Hand-over after the customer visit: pressure-side pool cleaner

The customer is a consumer pool brand that has its products made under contract. It wants a wheeled cleaner for home pools that runs on return water from the filter pump alone. Its buyers have no booster pump and want nothing electric in the water. Volume is 60,000 a year.

**Supply**
- 0.7 to 2.1 bar at the cleaner. It may draw up to 50 l/min at 1 bar.
- It takes the trade's 1 1/4 inch corrugated hose: 32 mm bore, 39 mm over the ribs. The hose must not wind up over a day's run.

**Work**
- At least 12 m/min along the floor at 1 bar, with all wheels on the floor over the whole supply range.
- It picks up leaves, twigs and acorns up to 35 mm and carries 0.5 kg of wet debris. The catch must stay in when the pump stops.
- It also stirs up silt in corners that it can't enter. The owner must be able to calm this.

**Size**
- 450 mm long and 250 mm wide without trailing hoses; 750 mm high in all, so that it stays under water at the shallow end.
- 3 kg dry, without the feed hose.

**Surroundings and handling**
- Chlorinated water down to 3 m, and strong sun on the poolside.
- Owners haul it in by the hose: allow a 40 N pull.
- The owner empties it without tools. A dealer changes worn parts with hand tools.

**Our shop and suppliers**
We have sheet metal work, turning, milling, sewing, injection and blow moulding, plastic welding, extrusion, die casting, die cutting, foam cutting, thermoforming and cold heading, in house or nearby, and the usual catalogue parts.

---

**What the water can give**

At 1 bar a jet leaves at √(2 × 100,000 / 1000) = 14.1 m/s. 50 l/min would feed 59 mm² of nozzles; I use 46 mm², which draws 39 l/min. That feeds three 3.2 mm jets for suction, 3 mm for a turbine, 1.5 mm for thrust and 4 mm for a tail hose that whips silt out of corners. An M5 screw throttles the tail.

The worst cases are 2.1 bar throughout, a stalled drive and the 40 N pull on the hose.

**Choices, sized at the limits**

| Question | Loses | Chosen |
|---|---|---|
| Suction | One central jet of equal area, 5.5 mm: under 26 mm is left beside it in a 57 mm throat | Three jets at the wall; a 41 mm ball passes |
| Driven wheels | One: 1.4 N load × 0.5 grip = 0.7 N | All three: 4.2 N × 0.5 = 2.1 N |
| Reduction of 24:1 | One stage: a 13-tooth pinion needs 312 teeth, 312 mm at module 1 | Two stages on 44.2 mm centres |
| Link to the wheels | Idler gears of 72 and 27 mm on extra pins, open to sand | Two T5 belts |
| Hose swivel | PTFE face at 2.1 bar: 908 mm² × 0.21 MPa = 190 N; × 0.1 × 19 mm = 0.36 N m | Ball bearing 6806 |

The cleaner can twist its hose with only about 2.1 N × 0.1 m = 0.2 N m, so at 2.1 bar the plain swivel would not turn.

**Three wheels, and where the ballast goes**

Three wheels always touch an uneven floor. Two 185 mm wheels stand on the right, 195 mm apart, with 10 mm between their tyres. One stands on the left, on the drive shaft.

A float at the rear lifts about 2.6 N and keeps the cleaner upright off the floor, but it also unloads the rear wheel. A 0.37 kg steel keel weight answers it (3.2 N under water). In the middle of the tray it would leave the cleaner tipping by itself. Beside the rear wheel it is 131 mm from the line between front and left tyre, and the whole cleaner then holds 0.22 N m against tipping.

**From jet to tyre**

The turbine jet strikes the vanes at 35 mm radius. Stalled at 1 bar it gives 0.1 kg/s × 14.1 m/s × 0.035 m = 0.049 N m. Through 71/17 and 75/13 that is 1.2 N m; I expect 0.9 after losses. The tyres slip at 2.1 N × 0.0925 m = 0.19 N m, so torque is ample.

Speed is less certain. Churning in the flooded housing should hold the turbine near 720 rpm, and the free wheels near 30.

At 2.1 bar a stall puts 1.9 N m into the 6 mm shaft:
- 62 MPa nominal shear at its 2 mm cross hole
- 317 N, or 101 MPa, on each shear plane of the cross pin. Annealed 316 yields at about 118, and without the assumed losses the pin would see 133, so it must be ordered cold-worked
- 80 N in a belt, if one wheel alone is jammed, still to be set against the maker's limit

All pulleys have 30 teeth, so all wheels turn together. The axle blocks slide to tension the belts. The front one meets the frame's slanted wall after about 1.2 mm, though its slots would allow 2.

**Holding 2.1 bar**

A welded manifold on the tray's floor feeds everything. The feed pipe plugs into it with an O-ring on 35 mm, so water pushes the pipe up with 962 mm² × 0.21 MPa = 202 N. Two screwed lugs take it, 101 N each; their creep has yet to be worked out.

Three soft 12 × 8 tubes, tied on barbs, lead to the front suction jet and the two rear outlets. There are no cables.

The bag is tied to the hose, which limits how far the inlet swivel swings. A second swivel beyond the tie lets out the twist.

**Keeping the catch**

The bag latches into the vacuum tube with two pinch tabs. A seam through both panels parts the rising flow from a pocket behind it. When the flow stops, debris would have to climb about 140 mm to fall back. Hook tape along the rear opens the bag for emptying.

**Materials and processes**

At 60,000 a year moulds pay for nearly every shape.

| Pieces | Material | Process | What it asks of the shape |
|---|---|---|---|
| Tray, frame, manifold, pipes, throat, housings, wheels | ASA, for sun | Injection moulded | Walls of about 2 to 3.5 mm, draft, slides for side holes |
| Top shell, rear strip | PC | Injection moulded | 2.3 mm wall; a rear channel lets the shell pass over the pipe |
| Gears, turbine, pulleys, axle blocks, bag neck | Acetal, for wear and spring | Injection moulded | Teeth whole in one mould half |
| Tyres, wear rings | TPU | Injection moulded | Parted at the crown |
| Float | HDPE | Moulded halves, welded | One seam, at the girdle |
| Drive shaft | Stainless 316 | Turned, cross-drilled | Its one groove lies outside the torque path |
| Axles | Stainless 316 | Cold formed, groove turned | Knurled for overmoulding |
| Keel weight | Stainless 316 | Sawn bar, drilled | One square and one slanted cut |
| Bag | Fabric | Panels shaped and sewn, bindings die cut | Flat bindings in the seam |
| Scrubber | Foam | Sawn | Plain cored cylinder |

Bought parts: seven 626 bearings and two 6806 with acetal rings, one stainless 676, belts, O-rings, hoses, clips and screws.

**Building and servicing it**

1. Weld the manifold and tie on its tubes. Set keel weight and manifold in the tray, then fit the rear outlets.
2. On the frame, lay gears and turbine in the lower housing, push the shaft through and close the housing.
3. Press on the transfer pulley and set the axle blocks loosely. Hang the belts, fit the wheel pulleys, tension, and add the wheels.
4. Screw the frame into the tray. Add throat, pipes, shell and rear strip, then float, hoses and bag.

For service, a blade lifts the hub cap and an E-clip frees the wheel. With bag, feed hose and float off, two screws release the rear strip, and pressing the tube's tongue frees the shell.

**Check against the brief**

| Target | Verdict |
|---|---|
| 50 l/min at 1 bar | Met by nozzle area: 39 l/min. Both swivels weep a little on top |
| 12 m/min | To be tested: free wheels at 30 rpm give 17.4 m/min, less drag. The 19 rpm estimated at the rated 0.5 N m would give only 11.0, but the tyres slip at 0.19 N m, so only heavy losses in belts and bearings could load the drive that far. If tests show such losses, the turbine jet must grow within the 13 mm² of nozzle area to spare |
| Wheels on the floor, 0.7 to 2.1 bar | Met by sum for the thrust jet: at 2.1 bar it tips with 0.10 N m if level and 0.13 if aimed 18° down, against 0.22. The tail hose pushes too as it whips; that isn't in the sum and has to be tested |
| 35 mm debris | To be tested: 41 mm passes between the jets and 36 mm under the tray. A ramp 7 mm high under the front jet would hang 32 mm above the floor, and a large acorn from dead ahead would have to roll round it. So the ramp is 3 mm high, which gives 32 + 4 = 36 mm, and the heads of the manifold's screws are sunk 3 mm into the tray, as they would hang at 33 mm under a flat floor; whether twigs catch on so blunt a ramp has to be tested |
| 0.5 kg, catch kept | To be tested |
| Silt stirred, adjustable | Throttle fitted; effect to be tested |
| 450 × 250 × 750 mm | Met: 405 × 218 × 662 |
| 3 kg dry | Met by estimate: 2.5 kg |
| 1 1/4 inch hose, no winding up | Hose fits; swivel torque, estimated at 0.02 to 0.05 N m, to be tested; the 6806's acetal rings need the maker's rating for 190 N of lasting thrust |
| 40 N pull | To be tested: its level part of 32 N puts 32 × 221 / 158 = 45 N rearward on the shell where it steadies the tube; the stress there has to be calculated first |
| 2.1 bar, 3 m depth, chlorine and sun | Pressure and ageing tests to come; the clips and lock washers of 301 can pit in chlorinated water and must change to a more resistant steel, and the PC needs a UV-stabilised grade |
| Emptied without tools | Met: pinch tabs, clip-on hose collar and 148 mm of hook tape open by hand |
| Hand-tool service | Met for tyres and wheel bearings, though the inner bearings and the belts need shell, pipes, throat and the frame's four screws out first. To be tested for gears, turbine and shaft bearings: the transfer pulley has to be pulled off its knurl first |

The tipping set the thrust nozzle's bore. A level 3 mm jet would tip with 0.19 N m at 1 bar and 0.40 at 2.1, against 0.22. Above about 1.15 bar the owner would have to aim it upward, which the nozzle allows by 18°. At 2.1 bar even that would leave 0.23 N m against 0.22, and the suction jets' downward reaction would have to help. So the bore is 1.5 mm: at 2.1 bar the jet tips with 0.40 × (1.5/3)² = 0.10 N m if level, and with 0.74 N × 176 mm = 0.13 N m if aimed 18° down. That leaves 0.35 N of thrust at 1 bar instead of 1.4, so the speed has to be tested with it. About 0.16 kg more ballast at the same lever would only just balance a level 3 mm jet at 2.1 bar, and room for it would still have to be found, so it can't replace the smaller bore.

design.py (build123d, millimetres) builds the pieces and their assembly, and ends with product, the parts list, where each made piece names the folder of its shop programs. Its other words: bodies: what moves as one, the first standing still; joins: how the copies of a body hold; joints: a tree, each at 0 in the pose drawn; holds_by: the pair that keeps a setting, or hand, or load; flexible: thin and springy; couples: gears, screws, belts and cables; rolls: how it runs on the floor; order: each copy with the way it comes from, and how far; show: about six seconds of the product at work; comes_out: pulls right out; slack: loose by nature, but captive; along: threaded on before the wire is fixed; slings: cloth or cord fast to two bodies; in_place: wound, tied or threaded where it sits; yearly: how many are made in a year; spec: the ratings, loads, sizes and flows of such a product; lead: screwed in along its way; drives: what moves each axis; tools: tool points with their payload. Part 1 of 3:

FILE: design.py
import functools
import math

from build123d import *


# Pressure-side pool cleaner. x runs forward, and the two-wheel side is at -y.
# Heights of the chassis count from the plane of the axles, with the drive shaft at x = 0.
WALL = 2.5
DRAFT = 0.75
PILOT_D, CLEAR_D, BOSS_D = 3.3, 4.6, 8.6  # for the 4.2 mm pan-head screws
SCREW_L = 19
HEAD_WELL_D, HEAD_WELL, WELL_SEAT_D = 8.6, 3, 11.6  # sink the heads of the manifold's screws into the tray: they end 36 above the floor

# Wheels; their own z runs outward from the middle of the tyre
WHEEL_D, TYRE_W = 185, 28
AXLE_Z = WHEEL_D / 2
FRONT_X, REAR_X = 120, -75
RIGHT_Y, LEFT_Y = -89, 101
FRONT_TURN, REAR_TURN = -24, -48
LIP_R, TYRE_EDGE = 78, 4.5
RIM_R, RIM_W, TYRE_STRETCH = 90.7, 23, 1.1
DISH_Z, DISH_T = 8, 2.2
ARM_EDGE = [(78, 4), (72, 12), (58, 29), (42, 50), (30, 85), (39, 120), (57, 128), (72, 125), (78, 122)]  # radius, angle
ARM_RISE, BEAD_RISE, BEAD_W = 0.8, 2, 4.4
CAP_D, CAP_H = 32, 3.2
WELL_R, WELL_Z, CAP_LEG_W, CAP_NOTCH = 14.5, 2.5, 6, 0.8
HUB_D, HUB_END = 24, -28

# Shaft, axles and bearings
SHAFT_D, END_CHAMFER, END_PLAY = 6, 0.5, 0.3
CROSS_PIN_D, CROSS_PIN_L, GEAR_PIN_Y, WHEEL_PIN_Y = 2, 16, 73.5, 92  # ISO 2338
BEARING_D, BEARING_W, INNER_RING_D, SHOULDER_D = 19, 6, 10, 16  # size 626
WHEEL_BEARING = (SHAFT_D, BEARING_D, BEARING_W, 10.2, 15)  # bore, outside, width, over the inner ring, over the balls
PINION_BEARING, SWIVEL_BEARING = (SHAFT_D, 10, 3, 7.2, 8.8), (30, 42, 7, 33.6, 38.4)  # sizes 676 and 6806
SEAT_D = BEARING_D - 0.1  # each bearing is also shut in between its shoulder and a clip or hub
GROOVE_D, CLIP_D, CLIP_T, GROOVE_W = 4, 9, 0.7, 0.75  # DIN 6799 size 4
RIGHT_SEAT_Y, LEFT_SEAT_Y = -47, 79
SHAFT_FROM, SHAFT_TO, KNURL_D, KNURL_L = -59.5, 106, 5.6, 5.5  # the knurl stays under the bearings' bore
AXLE_FROM, AXLE_L = -23, 71
SHIELD_Y, SHIELD_T = -49.4, 1.6
WHEEL_BEARING_Y = SHIELD_Y - SHIELD_T
BLOCK_PLAN = [(-22, -44.5), (22, -44.5), (22, -31), (7, -19), (-7, -19), (-22, -31)]
BLOCK_SCREW_X, BLOCK_SCREW_Y, TENSION, WASHER_T = 13.5, -37, 2, 0.5

# Belt drive, T5
BELT_PITCH, PULLEY_TEETH, BELT_W = 5, 30, 4
PITCH_R = BELT_PITCH * PULLEY_TEETH / (2 * math.pi)
BELT_LAND, BELT_T, BELT_TOOTH_H = 0.42, 1, 1.2  # DIN 7721: the land between the teeth lies inside the pitch line, on a pulley of 46.9
PULLEY_Y, PULLEY_W, FLANGE_T, FLANGE_R = -48.8, 11, 1.2, 25.5
FRONT_BELT_Y, REAR_BELT_Y, DIVIDER_Y = -51.3, -57.3, -53.7
FLANGE_SEAT_D = 36

# Turbine and gears
MODULE, PINION_TEETH, GEAR_TEETH, GEAR_W, BACKLASH = 1, 17, 71, 6, 0.2
GEAR_X = MODULE * (PINION_TEETH + GEAR_TEETH) / 2 + 0.2  # opened for the scatter of frame and housing
SLOW_PINION_TEETH, SLOW_SHIFT, SLOW_DEEPER = 13, 0.4, 0.2  # the second stage, on the same centres: its pinion is shifted out, and its gear reaches deeper
SLOW_GEAR_TEETH = PINION_TEETH + GEAR_TEETH - SLOW_PINION_TEETH
DRIVE_GEAR_R = MODULE * (SLOW_GEAR_TEETH / 2 - SLOW_SHIFT + 1 + SLOW_DEEPER)
STAGE, SLOW_STAGE = GEAR_TEETH / PINION_TEETH, SLOW_GEAR_TEETH / SLOW_PINION_TEETH
TURBINE_R, VANE_R, VANE_W, VANES = 39, 26, 10, 24
TURBINE_Y, COMPOUND_Y, DRIVE_GEAR_Y = 47, 59.7, 66.4
PIN_D, PIN_L, DOG_D, DOG_W, DOG_H = 5, 32, 20, 8, 2.6
HOUSING_Y0, HOUSING_Y1, HOUSING_WALL = 44, 76, 2
HOUSING_STEP_Y, CRADLE_PLAY, CRADLE_HALF = 67, 0.4, 18
HUMPS = [(0, 44, HOUSING_Y0, HOUSING_STEP_Y), (0, 43, HOUSING_Y0, HOUSING_Y1), (GEAR_X, 13, HOUSING_Y0, HOUSING_Y1), (GEAR_X, 41, 56, 69.4)]  # x, radius, from y, to y
TURBINE_HUB_Z, PINION_BEARING_Z = -0.7, 14.5  # from the vanes' open side
HOUSING_SCREWS = [(76, 50), (-51, 60)]
HOUSING_OUTLET = [(2, 48), (22, 48), (22, 56), (2, 56)]

# Base tray
RIM_RIGHT, RIM_LEFT, RIM_REAR, RIM_KINK = -66, 84, -112, 11
RIM_PLAN = [(172, RIM_RIGHT), (96, RIM_LEFT), (-78, RIM_LEFT), (RIM_REAR, RIM_KINK), (RIM_REAR, RIM_RIGHT)]
RIM_RADII = [8, 8, 7, 20, 7]
KNUCKLE_Z, FLOOR_Z, KEEL_Z = -27, -56, -83
FLOOR_PLAN = [(114, -54), (68, 80), (-58, 80), (-78, 11), (-78, -54)]
KEEL_TOP, KEEL_FOOT, KEEL_Y = (-46, 0), (-24, -8), (-50, 66)
WEIGHT_Y, WEIGHT_Z = (-47, -17), (FLOOR_Z + WALL, FLOOR_Z + WALL + 40)  # flat bar 40 x 30
WEIGHT_FRONT, WEIGHT_REAR, WEIGHT_HOLE_D, WEIGHT_HOLE_L = -50.2, (-75.5, -105.5), 9.5, 10.5  # its rear end at the floor and at the top
CHEEK_LOW_X, CHEEK_END_X = 25, 70  # the scoop's sides
DRAINS, KEEL_DRAINS = [(24, 51), (24, 57)], (-41, -12, 52)
HUB_NOTCH_R = 14.5
GUIDES = [(0, 0.2), (0, 0.5), (0, 0.8), (2, 0.68), (3, 0.75), (4, 0.6)]  # side of the rim, share of its length
TOWER_X, TOWER_TOP, TOWER_HALF, CHEEK_X = -130, 81, 27.3, -112.5
TOWER_KNEE_Z, TOWER_FOOT_Z, TOWER_FOOT_X = -23, -46, (-94, -66)
NOZZLE_Z, NOZZLE_SCREW_Y, NOSE_D = 65, 16, 6.6
HOOK_Y, HOOK_T, HOOK_W, HOOK_CATCH, HOOK_SEAT = 23.4, 1.4, 6, 0.7, 1.3  # the thrust socket's two hooks
TICKS, TICK_FROM, TICK_TO = 4, 8.5, 11.5  # by which the thrust nozzle is aimed
TAIL_Y, TAIL_Z, TAIL_SCREW_Z = -7, 23, 19.5
TOWER = Pos(TOWER_X, 0, 0) * Rot(0, -DRAFT, 0)

# Frame, whose plans run along the middle of its walls
DECK_Z, FRAME_TOP = -6.5, 16
FRAME_RIGHT, FRAME_LEFT, FRAME_REAR, PARTITION_Y, CROSS_RIB_X = -46, 78, -87, 42, -59
FRAME_NOSE, FRAME_SHOULDER, PARTITION_END = (152, FRAME_RIGHT), (88, FRAME_LEFT), (106.6, PARTITION_Y)
LEFT_HEEL = [(-75, FRAME_LEFT), (-92, PARTITION_Y)]
RIGHT_HEEL = [(FRAME_REAR, PARTITION_Y), (FRAME_REAR, -18), (-102, -28), (-102, FRAME_RIGHT)]
CROSS_RIB = [(CROSS_RIB_X, FRAME_LEFT), (CROSS_RIB_X, PARTITION_Y)]
FRAME_PLAN = [FRAME_NOSE, FRAME_SHOULDER, *LEFT_HEEL, *RIGHT_HEEL]
FRAME_BAYS = [[FRAME_NOSE, PARTITION_END, *RIGHT_HEEL], [PARTITION_END, FRAME_SHOULDER, *CROSS_RIB], [*CROSS_RIB[::-1], *LEFT_HEEL]]
FRAME_OPENING, OPENING_RADII = [(108, -36), (108, 38), (-40, 38), (-70, 16), (-70, -8), (-30, -36)], [36, 36, 20, 14, 14, 12]
FRAME_SCREWS = [(124, -11), (101, 33), (-69, 62), (-44, -38)]

# Top shell
SHELL_WALL = 2.3
DECK_ROWS = [  # height, corners, their radii
    (0, RIM_PLAN, RIM_RADII),
    (13, [(170, -65.6), (93, 83.6), (-77, 83.6), (-111, 11), (-111, -65.6)], [9, 9, 7, 20, 7]),
    (27, [(165, -65), (87, 83.2), (-75, 83.2), (-109.5, 11), (-109.5, -65)], [12, 10, 7, 20, 7]),
    (40, [(158, -63), (78, 82.6), (-72, 82.6), (-107, 11), (-107, -63)], [17, 12, 8, 20, 8]),
    (50, [(150, -58.5), (68, 81.6), (-67, 81.6), (-103, 11), (-103, -58.5)], [22, 14, 10, 20, 10]),
    (58, [(139, -51.5), (56, 79.6), (-59, 79.6), (-96, 11), (-96, -51.5)], [25, 16, 12, 20, 12]),
    (64, [(123, -42), (41, 75), (-47, 75), (-84, 11), (-84, -42)], [26, 18, 14, 20, 14]),
    (67, [(104, -32), (26, 67), (-34, 67), (-68, 11), (-68, -32)], [25, 20, 16, 20, 16]),
]
TURRET_ROWS = [  # x, half width at the rim, half width at the top, height
    (-140, 32.4, 30.2, 159), (-134, 32.4, 30.2, 159), (-121, 32.5, 30.2, 158.5), (-100, 33, 30.4, 158), (-56, 38, 31, 156), (-15, 45, 35.5, 152), (25, 48, 40, 141), (50, 48, 40.5, 130),
    (70, 46, 38, 118), (88, 41, 34, 104), (102, 33, 26, 89), (112, 24, 17, 72), (118, 16, 10, 53), (121, 10, 6, 33),
]
TURRET_EDGE, TURRET_CROWN = 4, 1
COVE_ROWS = [(-99, 0.6), (-84, 6), (-60, 9), (-25, 10), (10, 10), (45, 10), (75, 9), (95, 6), (108, 0.6)]  # the blend between turret and deck: x, radius
SADDLE = [(-55, 160), (-60, 134), (-68, 112), (-82, 97), (-102, 90.5), (-134, 88.5)]  # the hollow back under the float
CHANNEL_HALF, CHANNEL_X, TUBE_HOLE_R, FLANGE_SLOT = 24, -32, 34.2, 22
BRIDGE_X = -122
STRIP_TOP, STRIP_FRONT, STRIP_FOOT, STRIP_HALF, STRIP_HOLE_D = 156.5, -30, 47, 31, 23

# Manifold and its tubes
INLET_D = 57
TUBE_X, PIPE_X = 37, -26
COVER_T, COVER_D, COVER_PAD = 2, 64, 1.6
COVER_RIBS, COVER_RIB_H, PLENUM_WEB = (-35, -27, -19, -11), 9, (-9, 6)
PLENUM_Z, ROOF_Z, RING_TOP, SOCKET_TOP = FLOOR_Z + WALL + COVER_T, -35, -31, -17
PLENUM = [(-49, -17), (-36, -23), (-14, -23), (-2, -15), (6, -15), (18.5, -10), (15.4, 0), (18.5, 10), (6, 15), (-2, 15), (-14, 23), (-28, 23), (-28, 59), (-42, 59), (-42, 21), (-49, 17)]
PLENUM_RADII = [3, 12, 12, 4, 6, 4, 18, 4, 6, 4, 8, 1, 5, 5, 1, 3]
POCKET, POCKET_RADII = [(58, -6.5), (67, -11), (86, -11), (86, 11), (67, 11), (58, 6.5)], [5, 6, 3, 3, 6, 5]
JET_R, TWIN_TURNS, SINGLE_TURNS, JET_D, JET_SEAT_D = 25, (165, 195), (0,), 3.2, 6.1  # the vacuum jets stand close to the throat's wall
CLEAR_BORE, RAMP_REACH, RAMP_H = 41, 7, 3  # what passes between them, and the ramps below, which end 36 above the floor
TURBINE_JET, TURBINE_JET_D, TURBINE_JET_TOP = (-35, 52), 3, -28.5
MANIFOLD_SCREWS = [(12, -29), (62, -29), (62, 29)]
LUG_Y, LUG_T, LUG_HALF, GUSSET_H = 26.5, 3, 6.6, 14
BARB_Z, BARB_L, BARB_BORE, REAR_BARB_Y, FEED_BARB_Y, JET_BARB_X = -44.5, 14, 6, 8.5, 37.5, 78
BARBS = [((-49, REAR_BARB_Y), (-1, 0)), ((-49, -REAR_BARB_Y), (-1, 0)), ((-28, FEED_BARB_Y), (1, 0)), ((JET_BARB_X, 11), (0, 1))]  # root, way
LINE_BEND, LINE_LEAD, JET_LINE_Y = 25, 25, 50
LINE_D, LINE_BORE, TIE_W, TIE_T, TIE_BITE, TIE_AT = 12, 8, 3.6, 1.2, 0.4, 7.5

# Vacuum tube and bag neck
TUBE_FOOT, COLLAR_TOP = 40, 50
TUBE_TOP, TUBE_D, TUBE_FOOT_D, TUBE_WALL = 200, 67, 64, 2.3
TONGUE_FROM, TONGUE_TO, TONGUE_HALF, SLIT_W = 118.7, 160, 15, 2
TONGUE_CATCH, LATCH_CATCH, LATCH_PLAY = 1.4, 1.7, 0.4
STAY_X, STAY_W, STAY_FROM, STAY_TO = -24, 10, 138, 144
LATCH_FROM, LATCH_TO, LATCH_W = 180, 186, 16
NECK_H, TAB_ROOT, NECK_BAND = 35, 21, 0.3
NECK_BORE, BAG_CUFF, NECK_RING_L, NECK_RING_WALL, NECK_CATCH = 63, 9, 12, 1.8, 0.5
FLANGE_X, FLANGE_SCREWS, FLANGE_W = -3, [81, 111, 141], 3
FLANGE_HOLE_D, FLANGE_HOLE_DROP = 3.5, 8.5

# Feed pipe, inlet and feed hose
PIPE_D, BEND_Z, BEND = 32, 164, 27
BAND_FROM, BAND_TO, BEND_R, KINK_R = 56, 66, 30, 20
PIPE_RIB_FROM, PIPE_RIB_W = 28, 2
PIPE_FOOT, PIPE_FOOT_D, PIPE_BORE, SEAL_Z, SEAL_ROOT_D, SEAL_CORD = ROOF_Z + 0.5, 35, 29.2, -27, 32, 2
MOUTH, MOUTH_D, MOUTH_T, RACE = 19, 43, 4, 30.6  # along the inlet: the pipe's flanged end, and the shoulder of the swivel's bearing
INLET_CAP_D, INLET_CAP_FROM, INLET_CAP_TO, KINK = 47, 14, 33, 45
STUB_D, STUB_END, STUB_FOOT = 26.6, 26.5, INLET_CAP_TO + 0.4
SLIDE_BORE, SLIDE_T = 34, 1  # the PTFE washer that seals each swivel
WASHER_STOP = RACE - SWIVEL_BEARING[2] - SLIDE_T - 0.2
SPIGOT_D, NECK_D, HOSE_D, HOSE_BORE, HOSE_ROOT_D, RIB_PITCH = 35, 33, 39, 32, 37.4, 4.5
SPIGOT_L, BEAD_FROM, CUFF_L = 20, 12.5, 16
HOSE_FROM, SWIVEL_FROM = 50, 273  # along the hose, from the inlet's kink
LEAD_STRAIGHT, LEAD_R, LEAD_ANGLE = 52, 120, 27
NUT_D, NUT_L, NUT_RIBS, NUT_BACK, RING_CORD = 46, 19, 18, 7, 3
NUT_BORE, NUT_TURNS, NUT_DEPTH, RING_COLLAR = 39.4, 2, 0.7, 1.5
NUT_TRAVEL = NUT_L - NUT_BACK  # each nut slides back until it is clear of the hose's end
SWIVEL_AT = SWIVEL_FROM - INLET_CAP_FROM  # the hose swivel has the same cap, ring, bearing and washer as the inlet
HOSE_TO, LEAD_FROM = SWIVEL_FROM - NUT_L - 0.5, SWIVEL_AT + INLET_CAP_TO + NUT_L + 0.5
CLIP_FROM, CLIP_L, CLIP_WALL, CLIP_GAP = 122, 44, 2.2, 24
INLET = Pos(PIPE_X, 0, BEND_Z) * Rot(0, -BEND, 0)
HOSE = INLET * Pos(0, 0, KINK) * Rot(0, -BEND, 0)
SWIVELS = [INLET, HOSE * Pos(0, 0, SWIVEL_AT)]

# Head float
STEM_Z, STEM_D, STEM_THREAD_D, STEM_THREAD_X, STEM_END_X, STEM_POCKETS = 141, 13, 12, -92, -120, 5
STEM_WEB, STEM_POCKET_H = 4.4, 6.5
STEM_PITCH, STEM_DEPTH = 3, 1
FLOAT_D, FLOAT_X, FLOAT_NOSE, FLOAT_TAIL = 76, -124, 56, 68
FLOAT_WALL = 4
FLOAT_NUT_D, FLOAT_NUT_FROM, FLOAT_NUT_TO = 17.6, 16, 54  # from the girdle

# Bag, in x and height above the neck's top: a point of the rear seam, one of the front seam, half thickness, fullness, crease
BAG_ROWS = [
    ((-31.3, -BAG_CUFF), (31.3, -BAG_CUFF), 31.4, 1, 0), ((-31.3, -3), (31.3, -3), 31.4, 1, 0), ((-31.3, 2), (31.3, 3), 31.4, 1, 0), ((-36, 11), (29, 18), 28, 1.1, 0.8),
    ((-56, 17), (32, 38), 28, 1.2, 0.98), ((-92, 27), (36, 62), 29, 1.3, 0.98), ((-130, 45), (35, 88), 29, 1.4, 0.98), ((-160, 76), (30, 116), 28, 1.4, 0.98),
    ((-174, 96), (26, 142), 27, 1.4, 0.98), ((-172, 120), (23, 166), 26, 1.4, 0.97), ((-178, 150), (20, 192), 25, 1.4, 0.35), ((-179, 185), (15, 218), 23, 1.4, 0.1),
    ((-179, 220), (4, 246), 20, 1.5, 0), ((-179, 252), (-13, 271), 16, 1.5, 0), ((-179, 280), (-36, 294), 11, 1.6, 0), ((-179, 300), (-76, 308), 7, 1.6, 0),
    ((-180, 314), (-120, 320), 4, 1.7, 0), ((-181, 324), (-160, 327), 1.4, 1.7, 0),
]
CLOTH_T, WELT_T, WELT_W, CUFF_ROWS = 0.6, 1, 7, 2
CREASE_X, CREASE_W, POCKET_FROM, POCKET_TO, POCKET_T = -42, 15, 20, 152, 2  # the seam through both panels that parts the debris pocket from the way up
OPENING_ROWS, TAPE_L, TAPE_W, TAPE_X = (10, 15), 148, 16, -182  # the rear seam opens
TAB_W, TAB_AT, TAB_FROM, TAB_TO = 14, 150, 26.6, 47  # the tie's loop: along the hose, and from the hose's axis
TAB_R, TAB_SLANT, EYE_FROM, EYE_TO, LUG_END = 1.6, 10, 22.3, 25.5, 29

# Thrust nozzle and tail fitting, along x from the tower's outer face
BALL_R, BALL_X, SPOUT_D, SPOUT_END, THRUST_JET_D = 8, 6.5, 8.6, -25, 1.5
TAIL_SCREW_L, TAIL_PILOT_D = 13, 2.7
SOCKET_FLOOR, BALL_SEAL_D, BALL_SEAL_CORD, THRUST_LEG_X, TAIL_LEG_X, LEG_TOP = 12.5, 12, 2, 31, 21.5, 7
TAIL_D, TAIL_SHOULDER, TAIL_END, THROTTLE_X, THROTTLE_D, THROTTLE_L, THROTTLE_OUT, THROTTLE_BOSS = 14, -20, -37, -12, 5, 16, 5.5, 13.5

SWEEP_D, SWEEP_BORE, SWEEP_BEND = 13.5, 9.5, 36
WEAR_RING_D, WEAR_RING_W, COLLAR_D, COLLAR_L, COLLAR_GAP = 30, 9, 20, 10, 0.2
SCRUBBER_D, SCRUBBER_BORE, SCRUBBER_L = 52, 12, 80
GRIP_BORE, CLAMP_D, CLAMP_L = 12.8, 18.5, 8
NIPPLE_D, NIPPLE_BARB_D, CLAMP_BORE = 10, 10.7, 13.7  # a clamp squeezes the hose's wall by 4 % where it sits, and by 18 % over the barb
SWEEP_WAY = [(-200, -22, WEAR_RING_D / 2), (-241, -129, WEAR_RING_D / 2), (-336, -126, WEAR_RING_D / 2), (-260, 122, SCRUBBER_D / 2), (-566, -51, SCRUBBER_D / 2)]
CLAMPS = [7, -4.5]  # from the root and from the tip
WEAR_RINGS = [195, 354, 494, 540, 653, 719]  # along the hose


def slope(length, angle=DRAFT):
    return length * math.tan(math.radians(angle))


def polar(radius, angle, z=0):
    return Vector(radius * math.cos(math.radians(angle)), radius * math.sin(math.radians(angle)), z)


def oblong(x0, x1, y0, y1):
    return [(x0, y0), (x1, y0), (x1, y1), (x0, y1)]


def plan(corners, radii=0, z=0, inset=0):
    """A polygon with round corners at height z, its sides moved in by inset (corners counter-clockwise)."""
    points = [Vector(x, y, z) for x, y in corners]
    radii = radii if isinstance(radii, list) else [radii] * len(points)
    bends = []
    for before, here, after, radius in zip(points[-1:] + points, points, points[1:] + points[:1], radii):
        u, v = (here - before).normalized(), (after - here).normalized()
        here += Vector(-u.Y - v.Y, u.X + v.X) * (inset / (1 + u.dot(v)))
        if radius:
            radius = max(radius - math.copysign(1, u.cross(v).Z) * inset, 0.4)
            half = math.radians(u.get_angle(v)) / 2
            leg = radius * math.tan(half)
            bends.append([here - u * leg, here + (v - u).normalized() * (radius / math.cos(half) - radius), here + v * leg])
        else:
            bends.append([here])
    edges = []
    for bend, following in zip(bends, bends[1:] + bends[:1]):
        if len(bend) > 1:
            edges.append(Edge.make_three_point_arc(*bend))
        edges.append(Edge.make_line(bend[-1], following[0]))
    return Face(Wire(edges))


def drafted(corners, radii, z0, z1, inset=0, angle=DRAFT):
    """Two plans to loft: the body narrows from z0 to z1, or widens if the angle is negative."""
    return [plan(corners, radii, z0, inset), plan(corners, radii, z1, inset + slope(abs(z1 - z0), angle))]


def turned(points, at=Location(), radii=0):
    """An outline of (radius, height) points, and the axis that it is revolved about."""
    axis = Plane(at)
    return at * Plane.XZ.location * plan(points, radii), Axis(axis.origin, axis.z_dir)


def peg(d, z0, z1, at=Location(), angle=DRAFT):
    """A round peg of diameter d at z0, which narrows toward z1, or widens if the angle is negative."""
    return turned([(0, z0), (d / 2, z0), (d / 2 - slope(abs(z1 - z0), angle), z1), (0, z1)], at)


def pilot(z0, z1, at, d=PILOT_D):
    """The cored hole for a thread-forming screw that enters at z0."""
    return peg(d + 0.15, z0, z1, at, 0.6)


def facing(origin, way):
    """A place whose z points the given way."""
    return Plane(origin, x_dir=(0, 1, 0) if abs(way[0]) > 0.5 else (1, 0, 0), z_dir=way).location


def sideways(corners, radii=0):
    """An outline in x and height, to be extruded across."""
    return Plane.XZ * plan(corners, radii)


def smooth(rows, count):
    """Rows at even steps, on curves through the given ones."""
    last, out = len(rows) - 1, []
    rates = [[b - a for a, b in zip(p, q)] for p, q in zip(rows, rows[1:])]
    slopes = [rates[0], *([2 * a * b / (a + b) if a * b > 0 else 0 for a, b in zip(p, q)] for p, q in zip(rates, rates[1:])), rates[-1]]
    for i in range(count):
        k = min(i * last // (count - 1), last - 1)
        t = i * last / (count - 1) - k
        out.append([(1 + 2 * t) * (1 - t) ** 2 * a + t * (1 - t) ** 2 * p + t * t * (3 - 2 * t) * b + t * t * (t - 1) * q for a, b, p, q in zip(rows[k], rows[k + 1], slopes[k], slopes[k + 1])])
    return out


def barb(at, root=-1):
    """A tapered nipple for the soft tubes, with a bead."""
    return turned([(0, root), (4.5, root), (4.3, BARB_L - 4), (4.65, BARB_L - 4), (4, BARB_L), (0, BARB_L)], at)


def barb_bore(at):
    return peg(BARB_BORE + 0.4, BARB_L, -WALL - 0.6, at)


# ---------------------------------------------------------------- base, frame and shell

def tower_plan(z, wall, x1=-80):
    lean = slope(z)
    return plan(oblong(TOWER_X - lean, x1, -TOWER_HALF - lean, TOWER_HALF + lean), 4, z, wall)


def keel_plans(wall):
    top = plan(oblong(*KEEL_TOP, *KEEL_Y), 4, FLOOR_Z + 1.1 * wall + 0.2, 0.5 * wall)
    return [top, plan(oblong(*KEEL_FOOT, KEEL_Y[0] + 1, KEEL_Y[1] - 1), 4, KEEL_Z + wall, 0.7 * wall)]


@functools.cache
def tray(wall=0.0):
    """The base as a solid body, or the room inside it."""
    past = 1 if wall else 0
    with BuildPart() as body:
        loft([plan(RIM_PLAN, RIM_RADII, past, wall), plan(RIM_PLAN, RIM_RADII, KNUCKLE_Z + wall / 2, wall + 0.7), plan(FLOOR_PLAN, RIM_RADII, FLOOR_Z + wall, 0.9 * wall)], ruled=True)
        # the tower for the two rear outlets
        foot = plan(oblong(*TOWER_FOOT_X, 2 - TOWER_HALF, TOWER_HALF - 2), 4, TOWER_FOOT_Z + wall, wall)
        loft([tower_plan(TOWER_TOP + past, wall), tower_plan(TOWER_KNEE_Z + wall / 2, wall), foot], ruled=True)
        # the hollow keel behind the intake
        loft(keel_plans(wall), ruled=True)
    return body.part


def post_core(x, y):
    return peg(4.8, DECK_Z - SCREW_L - 1, KEEL_Z, Pos(x, y), -1.5)


def hub_notches():
    """Round openings in base and shell for the three hubs."""
    return [peg(2 * HUB_NOTCH_R, 0, 16, facing((x, y, 0), (0, 1, 0)), 0) for x, y in ((FRONT_X, RIM_RIGHT - 8), (REAR_X, RIM_RIGHT - 8), (0, RIM_LEFT - 8))]


def tower_holes():
    holes = [(0, NOZZLE_Z, 2 * math.sqrt(BALL_R**2 - (BALL_X - WALL) ** 2)), (TAIL_Y, TAIL_Z, TAIL_D + 0.4)]
    holes += [(side * NOZZLE_SCREW_Y, NOZZLE_Z, NOSE_D) for side in (1, -1)] + [(TAIL_Y, TAIL_Z + side * TAIL_SCREW_Z, 3.9) for side in (1, -1)]
    return [(TOWER * facing((0, y, z), (1, 0, 0)), d) for y, z, d in holes]


def tower_front():
    """Above the rim only the tower's plate and cheeks stand: all this is cut away."""
    return sideways([(CHEEK_X, 0), (-70, 0), (-70, 90), (CHEEK_X - 2, 90)])


def make_base():
    sides = [(Vector(RIM_PLAN[side]), Vector(RIM_PLAN[(side + 1) % len(RIM_PLAN)]), share) for side, share in GUIDES]
    guides = [Plane(a + (b - a) * share, x_dir=b - a, z_dir=(0, 0, 1)) for a, b, share in sides]
    with BuildPart() as room:
        add(tray(WALL))
        for x, y in FRAME_SCREWS:  # posts for the frame
            revolve(*peg(BOSS_D + 0.6, DECK_Z - WALL, KEEL_Z, Pos(x, y), -1.5), mode=Mode.SUBTRACT)
        for at in guides:
            loft([at * face for face in drafted(oblong(-0.9, 0.9, 1.8, 5.8), 0, 0, FLOOR_Z, angle=-0.55)], ruled=True, mode=Mode.SUBTRACT)
        for y in (WEIGHT_Y[0] - 0.9, WEIGHT_Y[1] + 0.9):  # ribs at the weight's sides
            loft(drafted(oblong(WEIGHT_REAR[0] + 3, WEIGHT_FRONT - 12, y - 0.6, y + 0.6), 0, WEIGHT_Z[0] + 4, FLOOR_Z, angle=-1), ruled=True, mode=Mode.SUBTRACT)
    with BuildPart() as base:
        add(tray())
        add(room.part, mode=Mode.SUBTRACT)
        extrude(tower_front(), 40, both=True, mode=Mode.SUBTRACT)
        for at in guides:  # the ribs' tips locate the shell
            loft([at * plan(oblong(-0.9, 0.9, 2.7, 5.8), 0, 0), at * plan(oblong(-0.8, 0.8, 3.8, 5.7), 0, 4)], ruled=True)
        for y in (KEEL_Y[0] + 2.4, KEEL_Y[1] - 2.4):  # sides of the scoop
            top, foot = oblong(KEEL_TOP[1] - 1.2, CHEEK_END_X, y - 1.3, y + 1.3), oblong(KEEL_FOOT[1] - 1, CHEEK_LOW_X, y - 0.9, y + 0.9)
            loft([plan(top, 0, FLOOR_Z + 0.5), plan(foot, 0, KEEL_Z + 0.5)], ruled=True)
        revolve(*turned([(0, FLOOR_Z - 1), (INLET_D / 2 + 2.5, FLOOR_Z - 1), (INLET_D / 2, FLOOR_Z + 1.5), (INLET_D / 2, FLOOR_Z + 3), (0, FLOOR_Z + 3)], Pos(TUBE_X, 0)), mode=Mode.SUBTRACT)
        with BuildSketch(Plane.XY.offset(FLOOR_Z - 0.1)):
            with Locations(*DRAINS):
                SlotOverall(30, 3.5)
        extrude(amount=WALL + 0.2, mode=Mode.SUBTRACT)
        for x, y in MANIFOLD_SCREWS:  # raised seats that carry the manifold; no screw head hangs in the way of debris
            revolve(*peg(WELL_SEAT_D, FLOOR_Z + 1, PLENUM_Z, Pos(x, y)))
            revolve(*peg(HEAD_WELL_D, FLOOR_Z - 0.1, FLOOR_Z + HEAD_WELL, Pos(x, y)), mode=Mode.SUBTRACT)
            revolve(*peg(CLEAR_D, FLOOR_Z, PLENUM_Z + 0.1, Pos(x, y), 0), mode=Mode.SUBTRACT)
        with BuildSketch(Plane.XY.offset(KEEL_Z)):  # the keel drains too
            with Locations(*[(sum(KEEL_FOOT) / 2, y) for y in KEEL_DRAINS]):
                Circle(3)
        extrude(amount=WALL, mode=Mode.SUBTRACT)
        for x, y in FRAME_SCREWS:
            revolve(*post_core(x, y), mode=Mode.SUBTRACT)
            revolve(*pilot(DECK_Z - WALL, DECK_Z - SCREW_L - 1, Pos(x, y)), mode=Mode.SUBTRACT)
        for notch in hub_notches():
            revolve(*notch, mode=Mode.SUBTRACT)
        for at, d in tower_holes():
            revolve(*peg(d, -1, WALL + 0.5, at, 0), mode=Mode.SUBTRACT)
        keyway = oblong(TAIL_Y - THROTTLE_D - 0.3, TAIL_Y + THROTTLE_D + 0.3, TAIL_Z - THROTTLE_BOSS - 0.3, TAIL_Z)  # lets the throttle's boss through
        extrude(TOWER * facing((-1, 0, 0), (1, 0, 0)) * plan(keyway, 0.8), WALL + 1.5, mode=Mode.SUBTRACT)
        dial = TOWER * facing((0, 0, NOZZLE_Z), (1, 0, 0))
        for turn in (0, 180):  # a window and a sunk seat for each of the socket's hooks, under the rear strip
            for y, depth in ((HOOK_Y + 0.1, WALL + 0.5), (HOOK_Y + HOOK_CATCH + 0.4, HOOK_SEAT)):
                window = oblong(HOOK_Y - HOOK_T - HOOK_CATCH - 0.3, y, -HOOK_W / 2 - 0.3, HOOK_W / 2 + 0.3)
                extrude(dial * Rot(0, 0, turn) * plan(window), depth, mode=Mode.SUBTRACT)
        with BuildSketch(Plane(dial)):
            with PolarLocations((TICK_FROM + TICK_TO) / 2, TICKS):
                Rectangle(TICK_TO - TICK_FROM, 1)
        extrude(amount=0.4, mode=Mode.SUBTRACT)
    return base.part


BLOCK_SCREWS = [(x + side * BLOCK_SCREW_X, BLOCK_SCREW_Y) for x in (FRONT_X, REAR_X) for side in (1, -1)]
WEIGHT_HOLES = BLOCK_SCREWS[2:]


def make_keel_weight():
    """It lies on the floor beside the rear wheel, as far as it can from the line between the front and the left tyre.

    Under water it weighs 3.2 N at (-71, -32), the float lifts 2.6 N at (-130, 0), and all else weighs 3.6 N at (-7, -5).
    That puts 1.5, 1.3 and 1.4 N on the front, rear and left tyre, and 0.22 N m against tipping forward.
    The thrust jet, 0.74 N at 2.1 bar and 157 mm up, tips with 0.10 N m if it is level, and with 0.13 N m if it is aimed 18 degrees down.
    """
    (low, high), point = WEIGHT_Z, slope(WEIGHT_HOLE_D / 2, 31)
    with BuildPart() as weight:  # two bosses of the frame stand in its holes, and the rib between them holds it down
        outline = sideways([(WEIGHT_REAR[0], low), (WEIGHT_FRONT, low), (WEIGHT_FRONT, high), (WEIGHT_REAR[1], high)])
        extrude(Pos(0, WEIGHT_Y[0], 0) * outline, WEIGHT_Y[1] - WEIGHT_Y[0], dir=(0, 1, 0))
        for x, y in WEIGHT_HOLES:
            revolve(*turned([(0, -WEIGHT_HOLE_L - point), (WEIGHT_HOLE_D / 2, -WEIGHT_HOLE_L), (WEIGHT_HOLE_D / 2, 0), (0, 0)], Pos(x, y, high)), mode=Mode.SUBTRACT)
    return weight.part


SEATS = [facing((0, RIGHT_SEAT_Y, 0), (0, -1, 0)), facing((0, LEFT_SEAT_Y, 0), (0, 1, 0))]


def frame_seat(at):
    """A seat of the drive shaft's bearings; the hole behind it lets the shaft through with its cross pin in."""
    return bearing_seat(BEARING_W, -1, BEARING_W + 3, at, CROSS_PIN_L + 0.8)


def make_frame():
    under = DECK_Z - WALL
    with BuildPart() as frame:
        loft(drafted(FRAME_PLAN, 0, under, FRAME_TOP, -WALL / 2, 0.6), ruled=True)
        for bay in FRAME_BAYS:
            loft(drafted(bay, 0, DECK_Z, FRAME_TOP + 1, WALL / 2, -0.6), ruled=True, mode=Mode.SUBTRACT)
        extrude(plan(FRAME_OPENING, OPENING_RADII, under), WALL, mode=Mode.SUBTRACT)
        for x, radius, y0, y1 in HUMPS:  # the lower turbine housing hangs through the deck
            extrude(plan(oblong(x - radius, x + radius, y0, y1), 0, under, -0.4), WALL, mode=Mode.SUBTRACT)
        for x, y, half in ((FRONT_X, FRAME_RIGHT, 7), (REAR_X, FRAME_RIGHT, 7), (0, PARTITION_Y, 6)):  # slots for the axles and the shaft
            loft(drafted(oblong(x - half, x + half, y - 3, y + 3), 0, DECK_Z, FRAME_TOP + 1, angle=-2), ruled=True, mode=Mode.SUBTRACT)
        for at in SEATS:  # bearing seats of the drive shaft
            revolve(*turned([(0, -2), (12, -2), (11.8, BEARING_W), (0, BEARING_W)], at))
            revolve(*frame_seat(at), mode=Mode.SUBTRACT)
        for x in (FRONT_X, REAR_X):  # each axle block slides between this rail and the wall, and so stays square
            rail = BLOCK_PLAN[3][1] + 0.1
            loft(drafted(oblong(x - 6, x + 6, rail, rail + 1.6), 0, DECK_Z, DECK_Z + 3), ruled=True)
        loft(drafted(oblong(REAR_X - BLOCK_SCREW_X, REAR_X + BLOCK_SCREW_X, BLOCK_SCREW_Y - 0.9, BLOCK_SCREW_Y + 0.9), 0, under, WEIGHT_Z[1] + 0.05), ruled=True)  # holds the weight down
        for x, y in BLOCK_SCREWS:
            revolve(*peg(BOSS_D, under, DECK_Z + WALL - SCREW_L, Pos(x, y)))
            revolve(*pilot(DECK_Z, DECK_Z + WALL - SCREW_L, Pos(x, y)), mode=Mode.SUBTRACT)
        for x, y in HOUSING_SCREWS:
            revolve(*peg(BOSS_D, under, WALL - SCREW_L, Pos(x, y)))
            revolve(*peg(BOSS_D, DECK_Z, -WALL, Pos(x, y)))
            revolve(*pilot(-WALL, WALL - SCREW_L, Pos(x, y)), mode=Mode.SUBTRACT)
        with BuildSketch(Plane.XY.offset(under)):
            with Locations(*FRAME_SCREWS):
                Circle(CLEAR_D / 2)
        extrude(amount=WALL, mode=Mode.SUBTRACT)
    return frame.part


def turret_section(x, foot, top, height, edge, z0):
    """Leaning sides, round shoulders and a slightly crowned top."""
    lean = (foot - top) / height
    side = lambda z: foot - lean * z
    crown = TURRET_CROWN * top / 40
    knee = height - crown - edge
    right = [(side(z0), z0), (side(knee), knee), (side(knee) - 0.33 * edge, knee + 0.69 * edge), (side(knee) - edge, knee + edge)]
    a, b, c, d = [Vector(x, -y, z) for y, z in right]
    h, g, f, e = [Vector(x, y, z) for y, z in right]
    arc = Edge.make_three_point_arc
    return Face(Wire([Edge.make_line(a, b), arc(b, c, d), arc(d, Vector(x, 0, height), e), arc(e, f, g), Edge.make_line(g, h), Edge.make_line(h, a)]))


def saddle(depth=0.0):
    """The curve of the hollow back, moved into the shell by depth."""
    curve = Edge.make_spline([Vector(x, 0, z) for x, z in SADDLE])
    steps = [k / 12 for k in range(13)]
    return [curve @ t + Vector(-(curve % t).Z, 0, (curve % t).X) * depth for t in steps]


def behind_saddle(depth=0.0):
    points = saddle(depth)
    a, b = points[0], points[-1]
    corners = [b, Vector(-160, 0, b.Z - 1), Vector(-160, 0, 180), Vector(a.X + 3, 0, 180), a]
    return Face(Wire([Edge.make_spline(points), *(Edge.make_line(p, q) for p, q in zip(corners, corners[1:]))]))


def cove_section(deck, turret, x, side, leg):
    """The blend between turret and deck at x; its ends run out just under their faces."""
    flank = lambda z: turret.find_intersection_points(Axis((x, side * 100, z), (0, -side, 0)))[0][0]
    floor = lambda y: deck.find_intersection_points(Axis((x, y, 100), (0, 0, -1)))[0][0]
    corner = floor(flank(floor(flank(50).Y).Z).Y)
    high, low, root = flank(corner.Z + leg) - Vector(0, side * 0.15, 0), floor(corner.Y + side * leg) - Vector(0, 0, 0.15), corner - Vector(0, side, 1)
    middle = corner + (high + low - corner * 2) * 0.3
    return Face(Wire([Edge.make_three_point_arc(high, middle, low), Edge.make_line(low, root), Edge.make_line(root, high)]))


@functools.cache
def hood(wall=0.0):
    """The shell as a solid body, or the room inside it."""
    z0 = -1 if wall else 0
    rows = smooth(TURRET_ROWS, 2 * len(TURRET_ROWS) - 1)
    sections = []
    for before, (x, foot, top, height), after in zip(rows[:1] + rows, rows, rows[1:] + rows[-1:]):
        fall = math.atan2(before[3] - after[3], after[0] - before[0])
        thin = wall * max(math.cos(fall), 0.7)
        edge = min(TURRET_EDGE, top / 2) - 0.6 * thin
        sections.append(turret_section(x - wall * math.sin(fall) - (x == rows[0][0]) * wall, foot - thin, top - thin, height - wall * math.cos(fall), edge, z0))
    with BuildPart() as turret:
        loft(sections)
        extrude(behind_saddle(wall), 60, both=True, mode=Mode.SUBTRACT)
    with BuildPart() as deck:
        top = DECK_ROWS[-1][0]
        loft([plan(corners, radii, z - wall * (z / top) ** 2 if z else z0, wall) for z, corners, radii in DECK_ROWS])
    with BuildPart() as body:
        add([deck.part, turret.part])
        for side in (1, -1):
            loft([cove_section(deck.part, turret.part, x, side, radius * (1 + wall / 10)) for x, radius in smooth(COVE_ROWS, 2 * len(COVE_ROWS) - 1)])
    return body.part


def shell_openings():
    """The rear channel that lets the shell pass over feed pipe and stem, the hole for the vacuum tube, and the slot for their flange."""
    with BuildPart() as openings:
        loft(drafted(oblong(-150, CHANNEL_X + CHANNEL_HALF, -CHANNEL_HALF, CHANNEL_HALF), [1, CHANNEL_HALF - 0.1, CHANNEL_HALF - 0.1, 1], 160, 80, angle=-0.6), ruled=True)
        revolve(*peg(2 * TUBE_HOLE_R, 160, 100, Pos(TUBE_X, 0), -0.55))
        loft(drafted(oblong(CHANNEL_X, TUBE_X, -FLANGE_SLOT / 2, FLANGE_SLOT / 2), 0, 130, 160), ruled=True)
    return openings.part


def behind_shell():
    return sideways([(-160, 0), (TOWER_X - 0.9, 0), (TOWER_X - 0.9 + slope(170, 0.55), 170), (-160, 170)])


def make_top_shell():
    deck, catch = SADDLE[-1][1] - SHELL_WALL, TONGUE_FROM - LATCH_PLAY
    with BuildPart() as ledge:  # the vacuum tube's tongue catches on it
        revolve(*peg(2 * TUBE_HOLE_R + 4, catch - 3, catch, Pos(TUBE_X, 0), 5))
        extrude(plan(oblong(TUBE_X, TUBE_X + TUBE_D, 4 - TONGUE_HALF, TONGUE_HALF - 4), 0, catch - 3), 3, mode=Mode.INTERSECT)
    with BuildPart() as shell:
        add(hood())
        add(hood(SHELL_WALL), mode=Mode.SUBTRACT)
        add(ledge.part)
        add(shell_openings(), mode=Mode.SUBTRACT)
        with BuildSketch(Plane.YZ.offset(BRIDGE_X)):  # the bridge on which the rear strip bears
            with Locations((0, deck - 0.3)):
                Rectangle(2 * TOWER_HALF + 5, 3)
            with Locations((0, deck + 1.1)):
                Rectangle(2 * CHANNEL_HALF + 1.4, 2, mode=Mode.SUBTRACT)
        extrude(amount=TOWER_X - BRIDGE_X - 3)
        extrude(behind_shell(), 50, both=True, mode=Mode.SUBTRACT)
        for notch in hub_notches():
            revolve(*notch, mode=Mode.SUBTRACT)
    return shell.part


def strip_side(inset=0.0):
    """All that lies under and ahead of the rear strip's outer face, moved in by inset."""
    points = saddle(inset)
    plate = [(TOWER * Pos(-SHELL_WALL + inset, 0, z)).position for z in (0, 100)]
    a, b = points[0], points[-1]
    corners = [b, Vector(-150, 0, b.Z - 1), Vector(-150, 0, 0), Vector(0, 0, 0), Vector(0, 0, a.Z), a]
    with BuildSketch(Plane.XZ) as side:
        add(Plane.XZ.to_local_coords(Face(Wire([Edge.make_spline(points), *(Edge.make_line(p, q) for p, q in zip(corners, corners[1:]))]))))
        Polygon((plate[0].X, 0), (10, 0), (10, STRIP_TOP - inset + slope(66)), (-134, STRIP_TOP - inset - slope(78)), (plate[1].X, plate[1].Z), align=None, mode=Mode.INTERSECT)
    return side.sketch


def make_rear_strip():
    half = CHANNEL_HALF - 0.4
    with BuildPart() as strip:
        extrude(strip_side(), 40, both=True)
        extrude(strip_side(SHELL_WALL), 41, both=True, mode=Mode.SUBTRACT)
        extrude(plan([(-140, -half - 0.85), (STRIP_FRONT, -half + 0.2), (STRIP_FRONT, half - 0.2), (-140, half + 0.85)], 0, 70), 100, mode=Mode.INTERSECT)
        # the plate that is screwed to the tower
        plate = TOWER * facing((0, 0, 0), (1, 0, 0))
        extrude(plate * plan(oblong(-STRIP_HALF, STRIP_HALF, STRIP_FOOT, SADDLE[-1][1]), 3), -SHELL_WALL)
        with BuildSketch(Plane(plate)):
            with Locations((0, NOZZLE_Z)):
                Circle(STRIP_HOLE_D / 2)
                with Locations((NOZZLE_SCREW_Y, 0), (-NOZZLE_SCREW_Y, 0)):
                    Circle(CLEAR_D / 2)
        extrude(amount=-5, mode=Mode.SUBTRACT)
        revolve(*peg(STEM_D + 4, -10, 10, facing((SADDLE[1][0] + 2, 0, STEM_Z), (1, 0, 0)), 0), mode=Mode.SUBTRACT)
        revolve(*peg(PIPE_D + 4, 150, 165, Pos(PIPE_X, 0), 0), mode=Mode.SUBTRACT)  # clear of the pipe when the hose is pulled
    return strip.part


# ---------------------------------------------------------------- water passages

JETS = [(TUBE_X + polar(JET_R, turn).X, polar(JET_R, turn).Y) for turn in (*TWIN_TURNS, *SINGLE_TURNS)]
LUG_SCREWS = [(PIPE_X, -LUG_Y), (PIPE_X, LUG_Y)]
BARB_PLACES = [facing((*root, BARB_Z), (*way, 0)) for root, way in BARBS]
CHAMBERS = [(PLENUM, PLENUM_RADII), (POCKET, POCKET_RADII)]


def make_manifold():
    throat, socket = Pos(TUBE_X, 0), Pos(PIPE_X, 0)
    r, seat = INLET_D / 2, PIPE_FOOT_D / 2 + 0.1
    with BuildPart() as manifold:
        revolve(*turned([(r - 0.2, PLENUM_Z), (r + 3.3, PLENUM_Z), (r + 3.05, RING_TOP), (r + 1.8, RING_TOP), (r + 1.8, RING_TOP - 3), (r, RING_TOP - 3)], throat))
        for corners, radii in CHAMBERS:
            loft(drafted(corners, radii, PLENUM_Z, ROOF_Z), ruled=True)
        revolve(*turned([(seat, ROOF_Z), (seat + WALL, ROOF_Z), (seat + WALL - 0.2, SOCKET_TOP), (seat + 1, SOCKET_TOP), (seat + 0.15, SOCKET_TOP - 2)], socket))
        revolve(*peg(8, ROOF_Z, TURBINE_JET_TOP, Pos(*TURBINE_JET), 6))
        for x, y in LUG_SCREWS:  # bosses for the feed pipe's lugs, tied to the socket
            revolve(*peg(BOSS_D + 0.6, PLENUM_Z, SOCKET_TOP, Pos(x, y)))
            ends = sorted(math.copysign(reach, y) for reach in (seat + 1.6, LUG_Y - 3.3))
            loft(drafted(oblong(x - 1.5, x + 1.5, *ends), 0, ROOF_Z - 1, SOCKET_TOP - 0.5), ruled=True)
        for x, y in MANIFOLD_SCREWS:
            revolve(*peg(BOSS_D, PLENUM_Z, ROOF_Z - 0.5, Pos(x, y)))
            web = Plane((x, y, 0), x_dir=(TUBE_X - x, -y, 0), z_dir=(0, 0, 1))
            loft([web * face for face in drafted(oblong(2.5, 8.5, -1.4, 1.4), 0, PLENUM_Z, ROOF_Z - 1)], ruled=True)
        for at in BARB_PLACES:
            revolve(*barb(at))
        for corners, radii in CHAMBERS:
            loft(drafted(corners, radii, PLENUM_Z, ROOF_Z - WALL, WALL), ruled=True, mode=Mode.SUBTRACT)
        loft(drafted(oblong(*PLENUM_WEB, -1, 1), 0, ROOF_Z - WALL, PLENUM_Z + COVER_PAD), ruled=True)  # welded to the cover, it halves the span
        for at in BARB_PLACES:
            revolve(*barb_bore(at), mode=Mode.SUBTRACT)
        with BuildSketch(Plane.XY.offset(ROOF_Z)):
            with Locations((PIPE_X, 0)):
                Circle(PIPE_BORE / 2)
            with Locations(*JETS):
                Circle(JET_SEAT_D / 2)
        extrude(amount=-WALL, mode=Mode.SUBTRACT)
        revolve(*peg(TURBINE_JET_D, TURBINE_JET_TOP, ROOF_Z - WALL, Pos(*TURBINE_JET), -5), mode=Mode.SUBTRACT)
        for x, y in MANIFOLD_SCREWS:
            revolve(*pilot(PLENUM_Z, ROOF_Z, Pos(x, y)), mode=Mode.SUBTRACT)
        for x, y in LUG_SCREWS:
            revolve(*pilot(SOCKET_TOP, ROOF_Z, Pos(x, y)), mode=Mode.SUBTRACT)
            revolve(*peg(4.6, PLENUM_Z, ROOF_Z, Pos(x, y)), mode=Mode.SUBTRACT)
    return manifold.part


def make_manifold_cover():
    with BuildPart() as cover:
        with BuildSketch():
            with Locations((TUBE_X, 0)):
                Circle(COVER_D / 2)  # a flange under the throat's ring, clear of the three screws' seats
                Circle(INLET_D / 2 - 0.2, mode=Mode.SUBTRACT)
            for corners, radii in CHAMBERS:
                add(plan(corners, radii))
        extrude(amount=-COVER_T)
        for corners, radii in CHAMBERS:  # pads that fill the chambers' mouths: they are welded along their sides as well as under the walls
            loft(drafted(corners, radii, 0, COVER_PAD, WALL), ruled=True)
        for x in COVER_RIBS:  # ribs that hang into the keel carry the widest span: 6 MPa at 2.1 bar
            half = PLENUM[1][1] + 1
            loft([plan(oblong(x - 1.1, x + 1.1, half, -half), 0, -COVER_T), plan(oblong(x - 0.95, x + 0.95, half + 4, -half - 4), 0, -COVER_T - COVER_RIB_H)], ruled=True)
        for turn in (*TWIN_TURNS, *SINGLE_TURNS):  # a ramp under each jet leads debris past it
            wall, at = INLET_D / 2 - 0.4, Pos(TUBE_X, 0) * Rot(0, 0, turn)
            loft([at * plan(oblong(wall - RAMP_REACH, wall, -1, 1), 0, -COVER_T), at * plan(oblong(wall - 1.2, wall - 0.1, -0.85, 0.85), 0, -COVER_T - RAMP_H)], ruled=True)
    return cover.part


def jet_retainer(turns, lap):
    """A kidney that follows the throat's wall about the origin, with a nozzle at each of the turns."""
    r, start, end = JET_SEAT_D / 2 - 0.05, turns[0] - lap, turns[-1] + lap
    with BuildPart() as retainer:
        with BuildSketch():
            with BuildLine() as middle:
                CenterArc((0, 0), JET_R - 0.2, start, end - start)
            SlotArc(middle.edge(), 2 * r + 0.8)
        extrude(amount=1.6)
        for turn in turns:
            at = Pos(polar(JET_R, turn))
            revolve(*turned([(0, -2), (r, -2), (r, 1.6), (JET_D / 2 + 1, 10), (0, 10)], at))
            revolve(*turned([(0, -2), (r - 0.95, -2), (JET_D / 2, 8), (JET_D / 2, 10), (0, 10)], at), mode=Mode.SUBTRACT)
    return retainer.part


def make_twin_jet():
    return jet_retainer(TWIN_TURNS, 2)


def make_single_jet():
    return jet_retainer(SINGLE_TURNS, 7)


def make_throat():
    r, seat = INLET_D / 2, TUBE_FOOT_D / 2 + 0.3
    with BuildPart() as throat:
        revolve(*turned([
            (r, RING_TOP - 2.8), (r + 1.5, RING_TOP - 2.8), (r + 1.5, RING_TOP), (r + 2.8, RING_TOP), (seat, TUBE_FOOT - 4), (seat + 2.3, TUBE_FOOT - 1.5),
            (seat + 2.5, COLLAR_TOP), (seat + 0.8, COLLAR_TOP), (seat + 0.15, COLLAR_TOP - 1), (seat, TUBE_FOOT), (seat - 2.6, TUBE_FOOT)]))
    return throat.part


def tube_r(z):
    return (TUBE_FOOT_D + (TUBE_D - TUBE_FOOT_D) * (z - TUBE_FOOT) / (TUBE_TOP - TUBE_FOOT)) / 2


def tube_bore():
    bore = [(tube_r(z) - TUBE_WALL, z) for z in (TUBE_FOOT, TUBE_TOP - 1)]
    return turned([(0, TUBE_FOOT), *bore, (bore[1][0] + 0.7, TUBE_TOP), (0, TUBE_TOP)])

def make_vacuum_tube():
    x = FLANGE_X - TUBE_X
    with BuildPart() as pads:  # thumb pads over the bag latches
        with BuildSketch(Plane.XZ):
            with Locations((0, (LATCH_TO + TUBE_TOP) / 2)):
                Rectangle(LATCH_W + 6, TUBE_TOP - LATCH_TO)
            with Locations((0, LATCH_FROM - 9)):
                Ellipse(12, 7)
        extrude(amount=TUBE_D, both=True)
        revolve(*turned([(0, 150), (tube_r(150) + 0.55, 150), (tube_r(TUBE_TOP) + 0.55, TUBE_TOP), (0, TUBE_TOP)]), mode=Mode.INTERSECT)
    with BuildPart() as ribs:  # the tongue's ribs; the lowest holds the shell down
        crests = [(TUBE_HOLE_R + TONGUE_CATCH - 0.5 * k, TONGUE_FROM + 4 * k) for k in range(4)]
        steps = [point for r, z in crests for point in ((r, z), (r, z + 1), (r - 1.4, z + 4))]
        revolve(*turned([(0, TONGUE_FROM), *steps, (0, TONGUE_FROM + 16)]))
        extrude(plan(oblong(0, 40, -TONGUE_HALF, TONGUE_HALF), 0, TONGUE_FROM), 20, mode=Mode.INTERSECT)
    with BuildPart() as stays:  # they centre the tube in the shell, which so takes a tug on the hose
        with BuildSketch(Plane.XZ):
            with Locations((STAY_X, STAY_TO)):
                Rectangle(STAY_W, 30)
        extrude(amount=TUBE_D / 2, both=True, taper=2)
        revolve(*turned([(0, STAY_FROM - 1), (TUBE_FOOT_D / 2, STAY_FROM - 1), (TUBE_HOLE_R - 0.1, STAY_FROM), (TUBE_HOLE_R - 0.1, STAY_TO), (TUBE_FOOT_D / 2, STAY_TO + 4), (0, STAY_TO + 4)]), mode=Mode.INTERSECT)
    with BuildPart() as tube:
        revolve(*turned([(0, TUBE_FOOT), (TUBE_FOOT_D / 2 - 0.5, TUBE_FOOT), (tube_r(TUBE_FOOT + 1), TUBE_FOOT + 1), (TUBE_D / 2, TUBE_TOP), (0, TUBE_TOP)]))
        add([pads.part, ribs.part, stays.part])
        extrude(sideways(oblong(x - 5.5, -30, FLANGE_SCREWS[0] - 7, FLANGE_SCREWS[-1] + 6), [2, 0, 0, 2]), FLANGE_W, dir=(0, -1, 0))
        for z in FLANGE_SCREWS[:-1]:  # gussets
            loft([Plane.XZ * plan(oblong(x - 5, -29, z + 14, z + 16), 0, FLANGE_W - 0.5), Plane.XZ * plan(oblong(-30, -29, z + 14.15, z + 15.85), 0, 11)], ruled=True)
        revolve(*tube_bore(), mode=Mode.SUBTRACT)
        with BuildSketch(Plane.YZ):  # slits round the tongue
            with Locations((0, TONGUE_FROM - SLIT_W)):
                Rectangle(2 * TONGUE_HALF + SLIT_W, TONGUE_TO - TONGUE_FROM + SLIT_W, align=(Align.CENTER, Align.MIN))
            with Locations((0, TONGUE_FROM)):
                Rectangle(2 * TONGUE_HALF - SLIT_W, 60, align=(Align.CENTER, Align.MIN), mode=Mode.SUBTRACT)
        extrude(amount=TUBE_D, mode=Mode.SUBTRACT)
        with BuildSketch(Plane.XZ):
            with Locations((0, (LATCH_FROM + LATCH_TO) / 2)):
                Rectangle(LATCH_W + 1, LATCH_TO - LATCH_FROM)
            with Locations(*[(x, z) for z in FLANGE_SCREWS]):
                Circle(2.5)  # wide enough to let tube and pipe each find its seat
            with Locations(*[(x, z - FLANGE_HOLE_DROP) for z in FLANGE_SCREWS[1:]]):
                Circle(FLANGE_HOLE_D / 2)
        extrude(amount=TUBE_D, both=True, mode=Mode.SUBTRACT)
    return tube.part


def bent_bores(at, straight, radius, mouth, wide=0):
    """The bore of a pipe that ends in a short bend, as two straight cores leave it: one up the long leg, one down through the slanted mouth.

    wide: how far along the slanted leg the long core keeps its full size.
    """
    x, squeeze, slanted = -mouth * math.sin(math.radians(BEND)), math.cos(math.radians(BEND)), at * Rot(0, -BEND, 0)
    leg = turned(oblong(0, radius, -20, mouth + 1), slanted)
    with BuildPart() as beside_leg:
        revolve(*turned(oblong(0, 30, 0, 50), at))
        revolve(*leg, mode=Mode.SUBTRACT)
        if wide:
            revolve(*turned(oblong(0, straight[0][0], -20, wide), slanted), mode=Mode.SUBTRACT)
            extrude(slanted * plan([(0.2, 0.1 - radius), (0.2, radius - 0.1), (-20, radius + 1), (-20, -radius - 1)]), mouth + 1, mode=Mode.SUBTRACT)  # the core's way out
    with BuildPart() as long_core:
        revolve(*turned([(0, straight[0][1]), *straight, (0, straight[-1][1])], at))
        add(beside_leg.part, mode=Mode.SUBTRACT)
    with BuildPart() as short_core:
        for z in (0, 40):
            with BuildSketch(Plane(at * Pos(x, 0, z))):
                Ellipse(radius * squeeze - 0.6 + slope(z), radius - 0.6 + slope(z))
        loft(ruled=True)
        revolve(*leg, mode=Mode.INTERSECT)
    return long_core.part, short_core.part


def elbow_path(at, before, after, radius):
    with BuildLine() as path:
        FilletPolyline((at * Pos(0, 0, -before)).position, at.position, (at * Rot(0, -BEND, 0) * Pos(0, 0, after)).position, radius=radius)
    return path.wire()


def pipe_bores():
    length = BEND_Z - ROOF_Z
    return bent_bores(Pos(0, 0, BEND_Z), [(PIPE_BORE / 2, -length), (PIPE_BORE / 2 - slope(length + 40, 0.55), 40)], 13.4, MOUTH)


def stem_bore():
    return peg(6.4, PIPE_X - STEM_END_X, PIPE_X - STEM_THREAD_X, facing((0, 0, STEM_Z), (-1, 0, 0)))


THREAD_START = PIPE_X - STEM_THREAD_X + 2  # along the stem


def helical(section, turns, z, pitch=STEM_PITCH):
    """An outline of (radius, height), swept along a right-hand thread from z on."""
    with BuildPart() as thread:
        with BuildLine() as path:
            Helix(pitch, pitch * turns, STEM_THREAD_D / 2)
        sweep(sideways(section), path.wire(), is_frenet=True)
    return Pos(0, 0, z) * thread.part


def thread_section(play, out):
    """The stem's groove of 60 degrees, or with play the nut's ridge that runs in it."""
    root, crest = STEM_THREAD_D / 2 - STEM_DEPTH + play, STEM_THREAD_D / 2 + out
    half = lambda radius: STEM_PITCH / 6 - play + slope(radius - STEM_THREAD_D / 2 + STEM_DEPTH, 30)
    return [(root, -half(root)), (crest, -half(crest)), (crest, half(crest)), (root, half(root))]


def mouth_rim(z=0):
    """The flange onto which a swivel's cap is welded: a shear joint of 470 mm2, moulded 0.3 tight and drawn as melted."""
    r = MOUTH_D / 2
    return [(r, z + MOUTH - MOUTH_T), (r - slope(MOUTH_T - 0.4, 1), z + MOUTH - 0.4), (r - 0.25, z + MOUTH)]
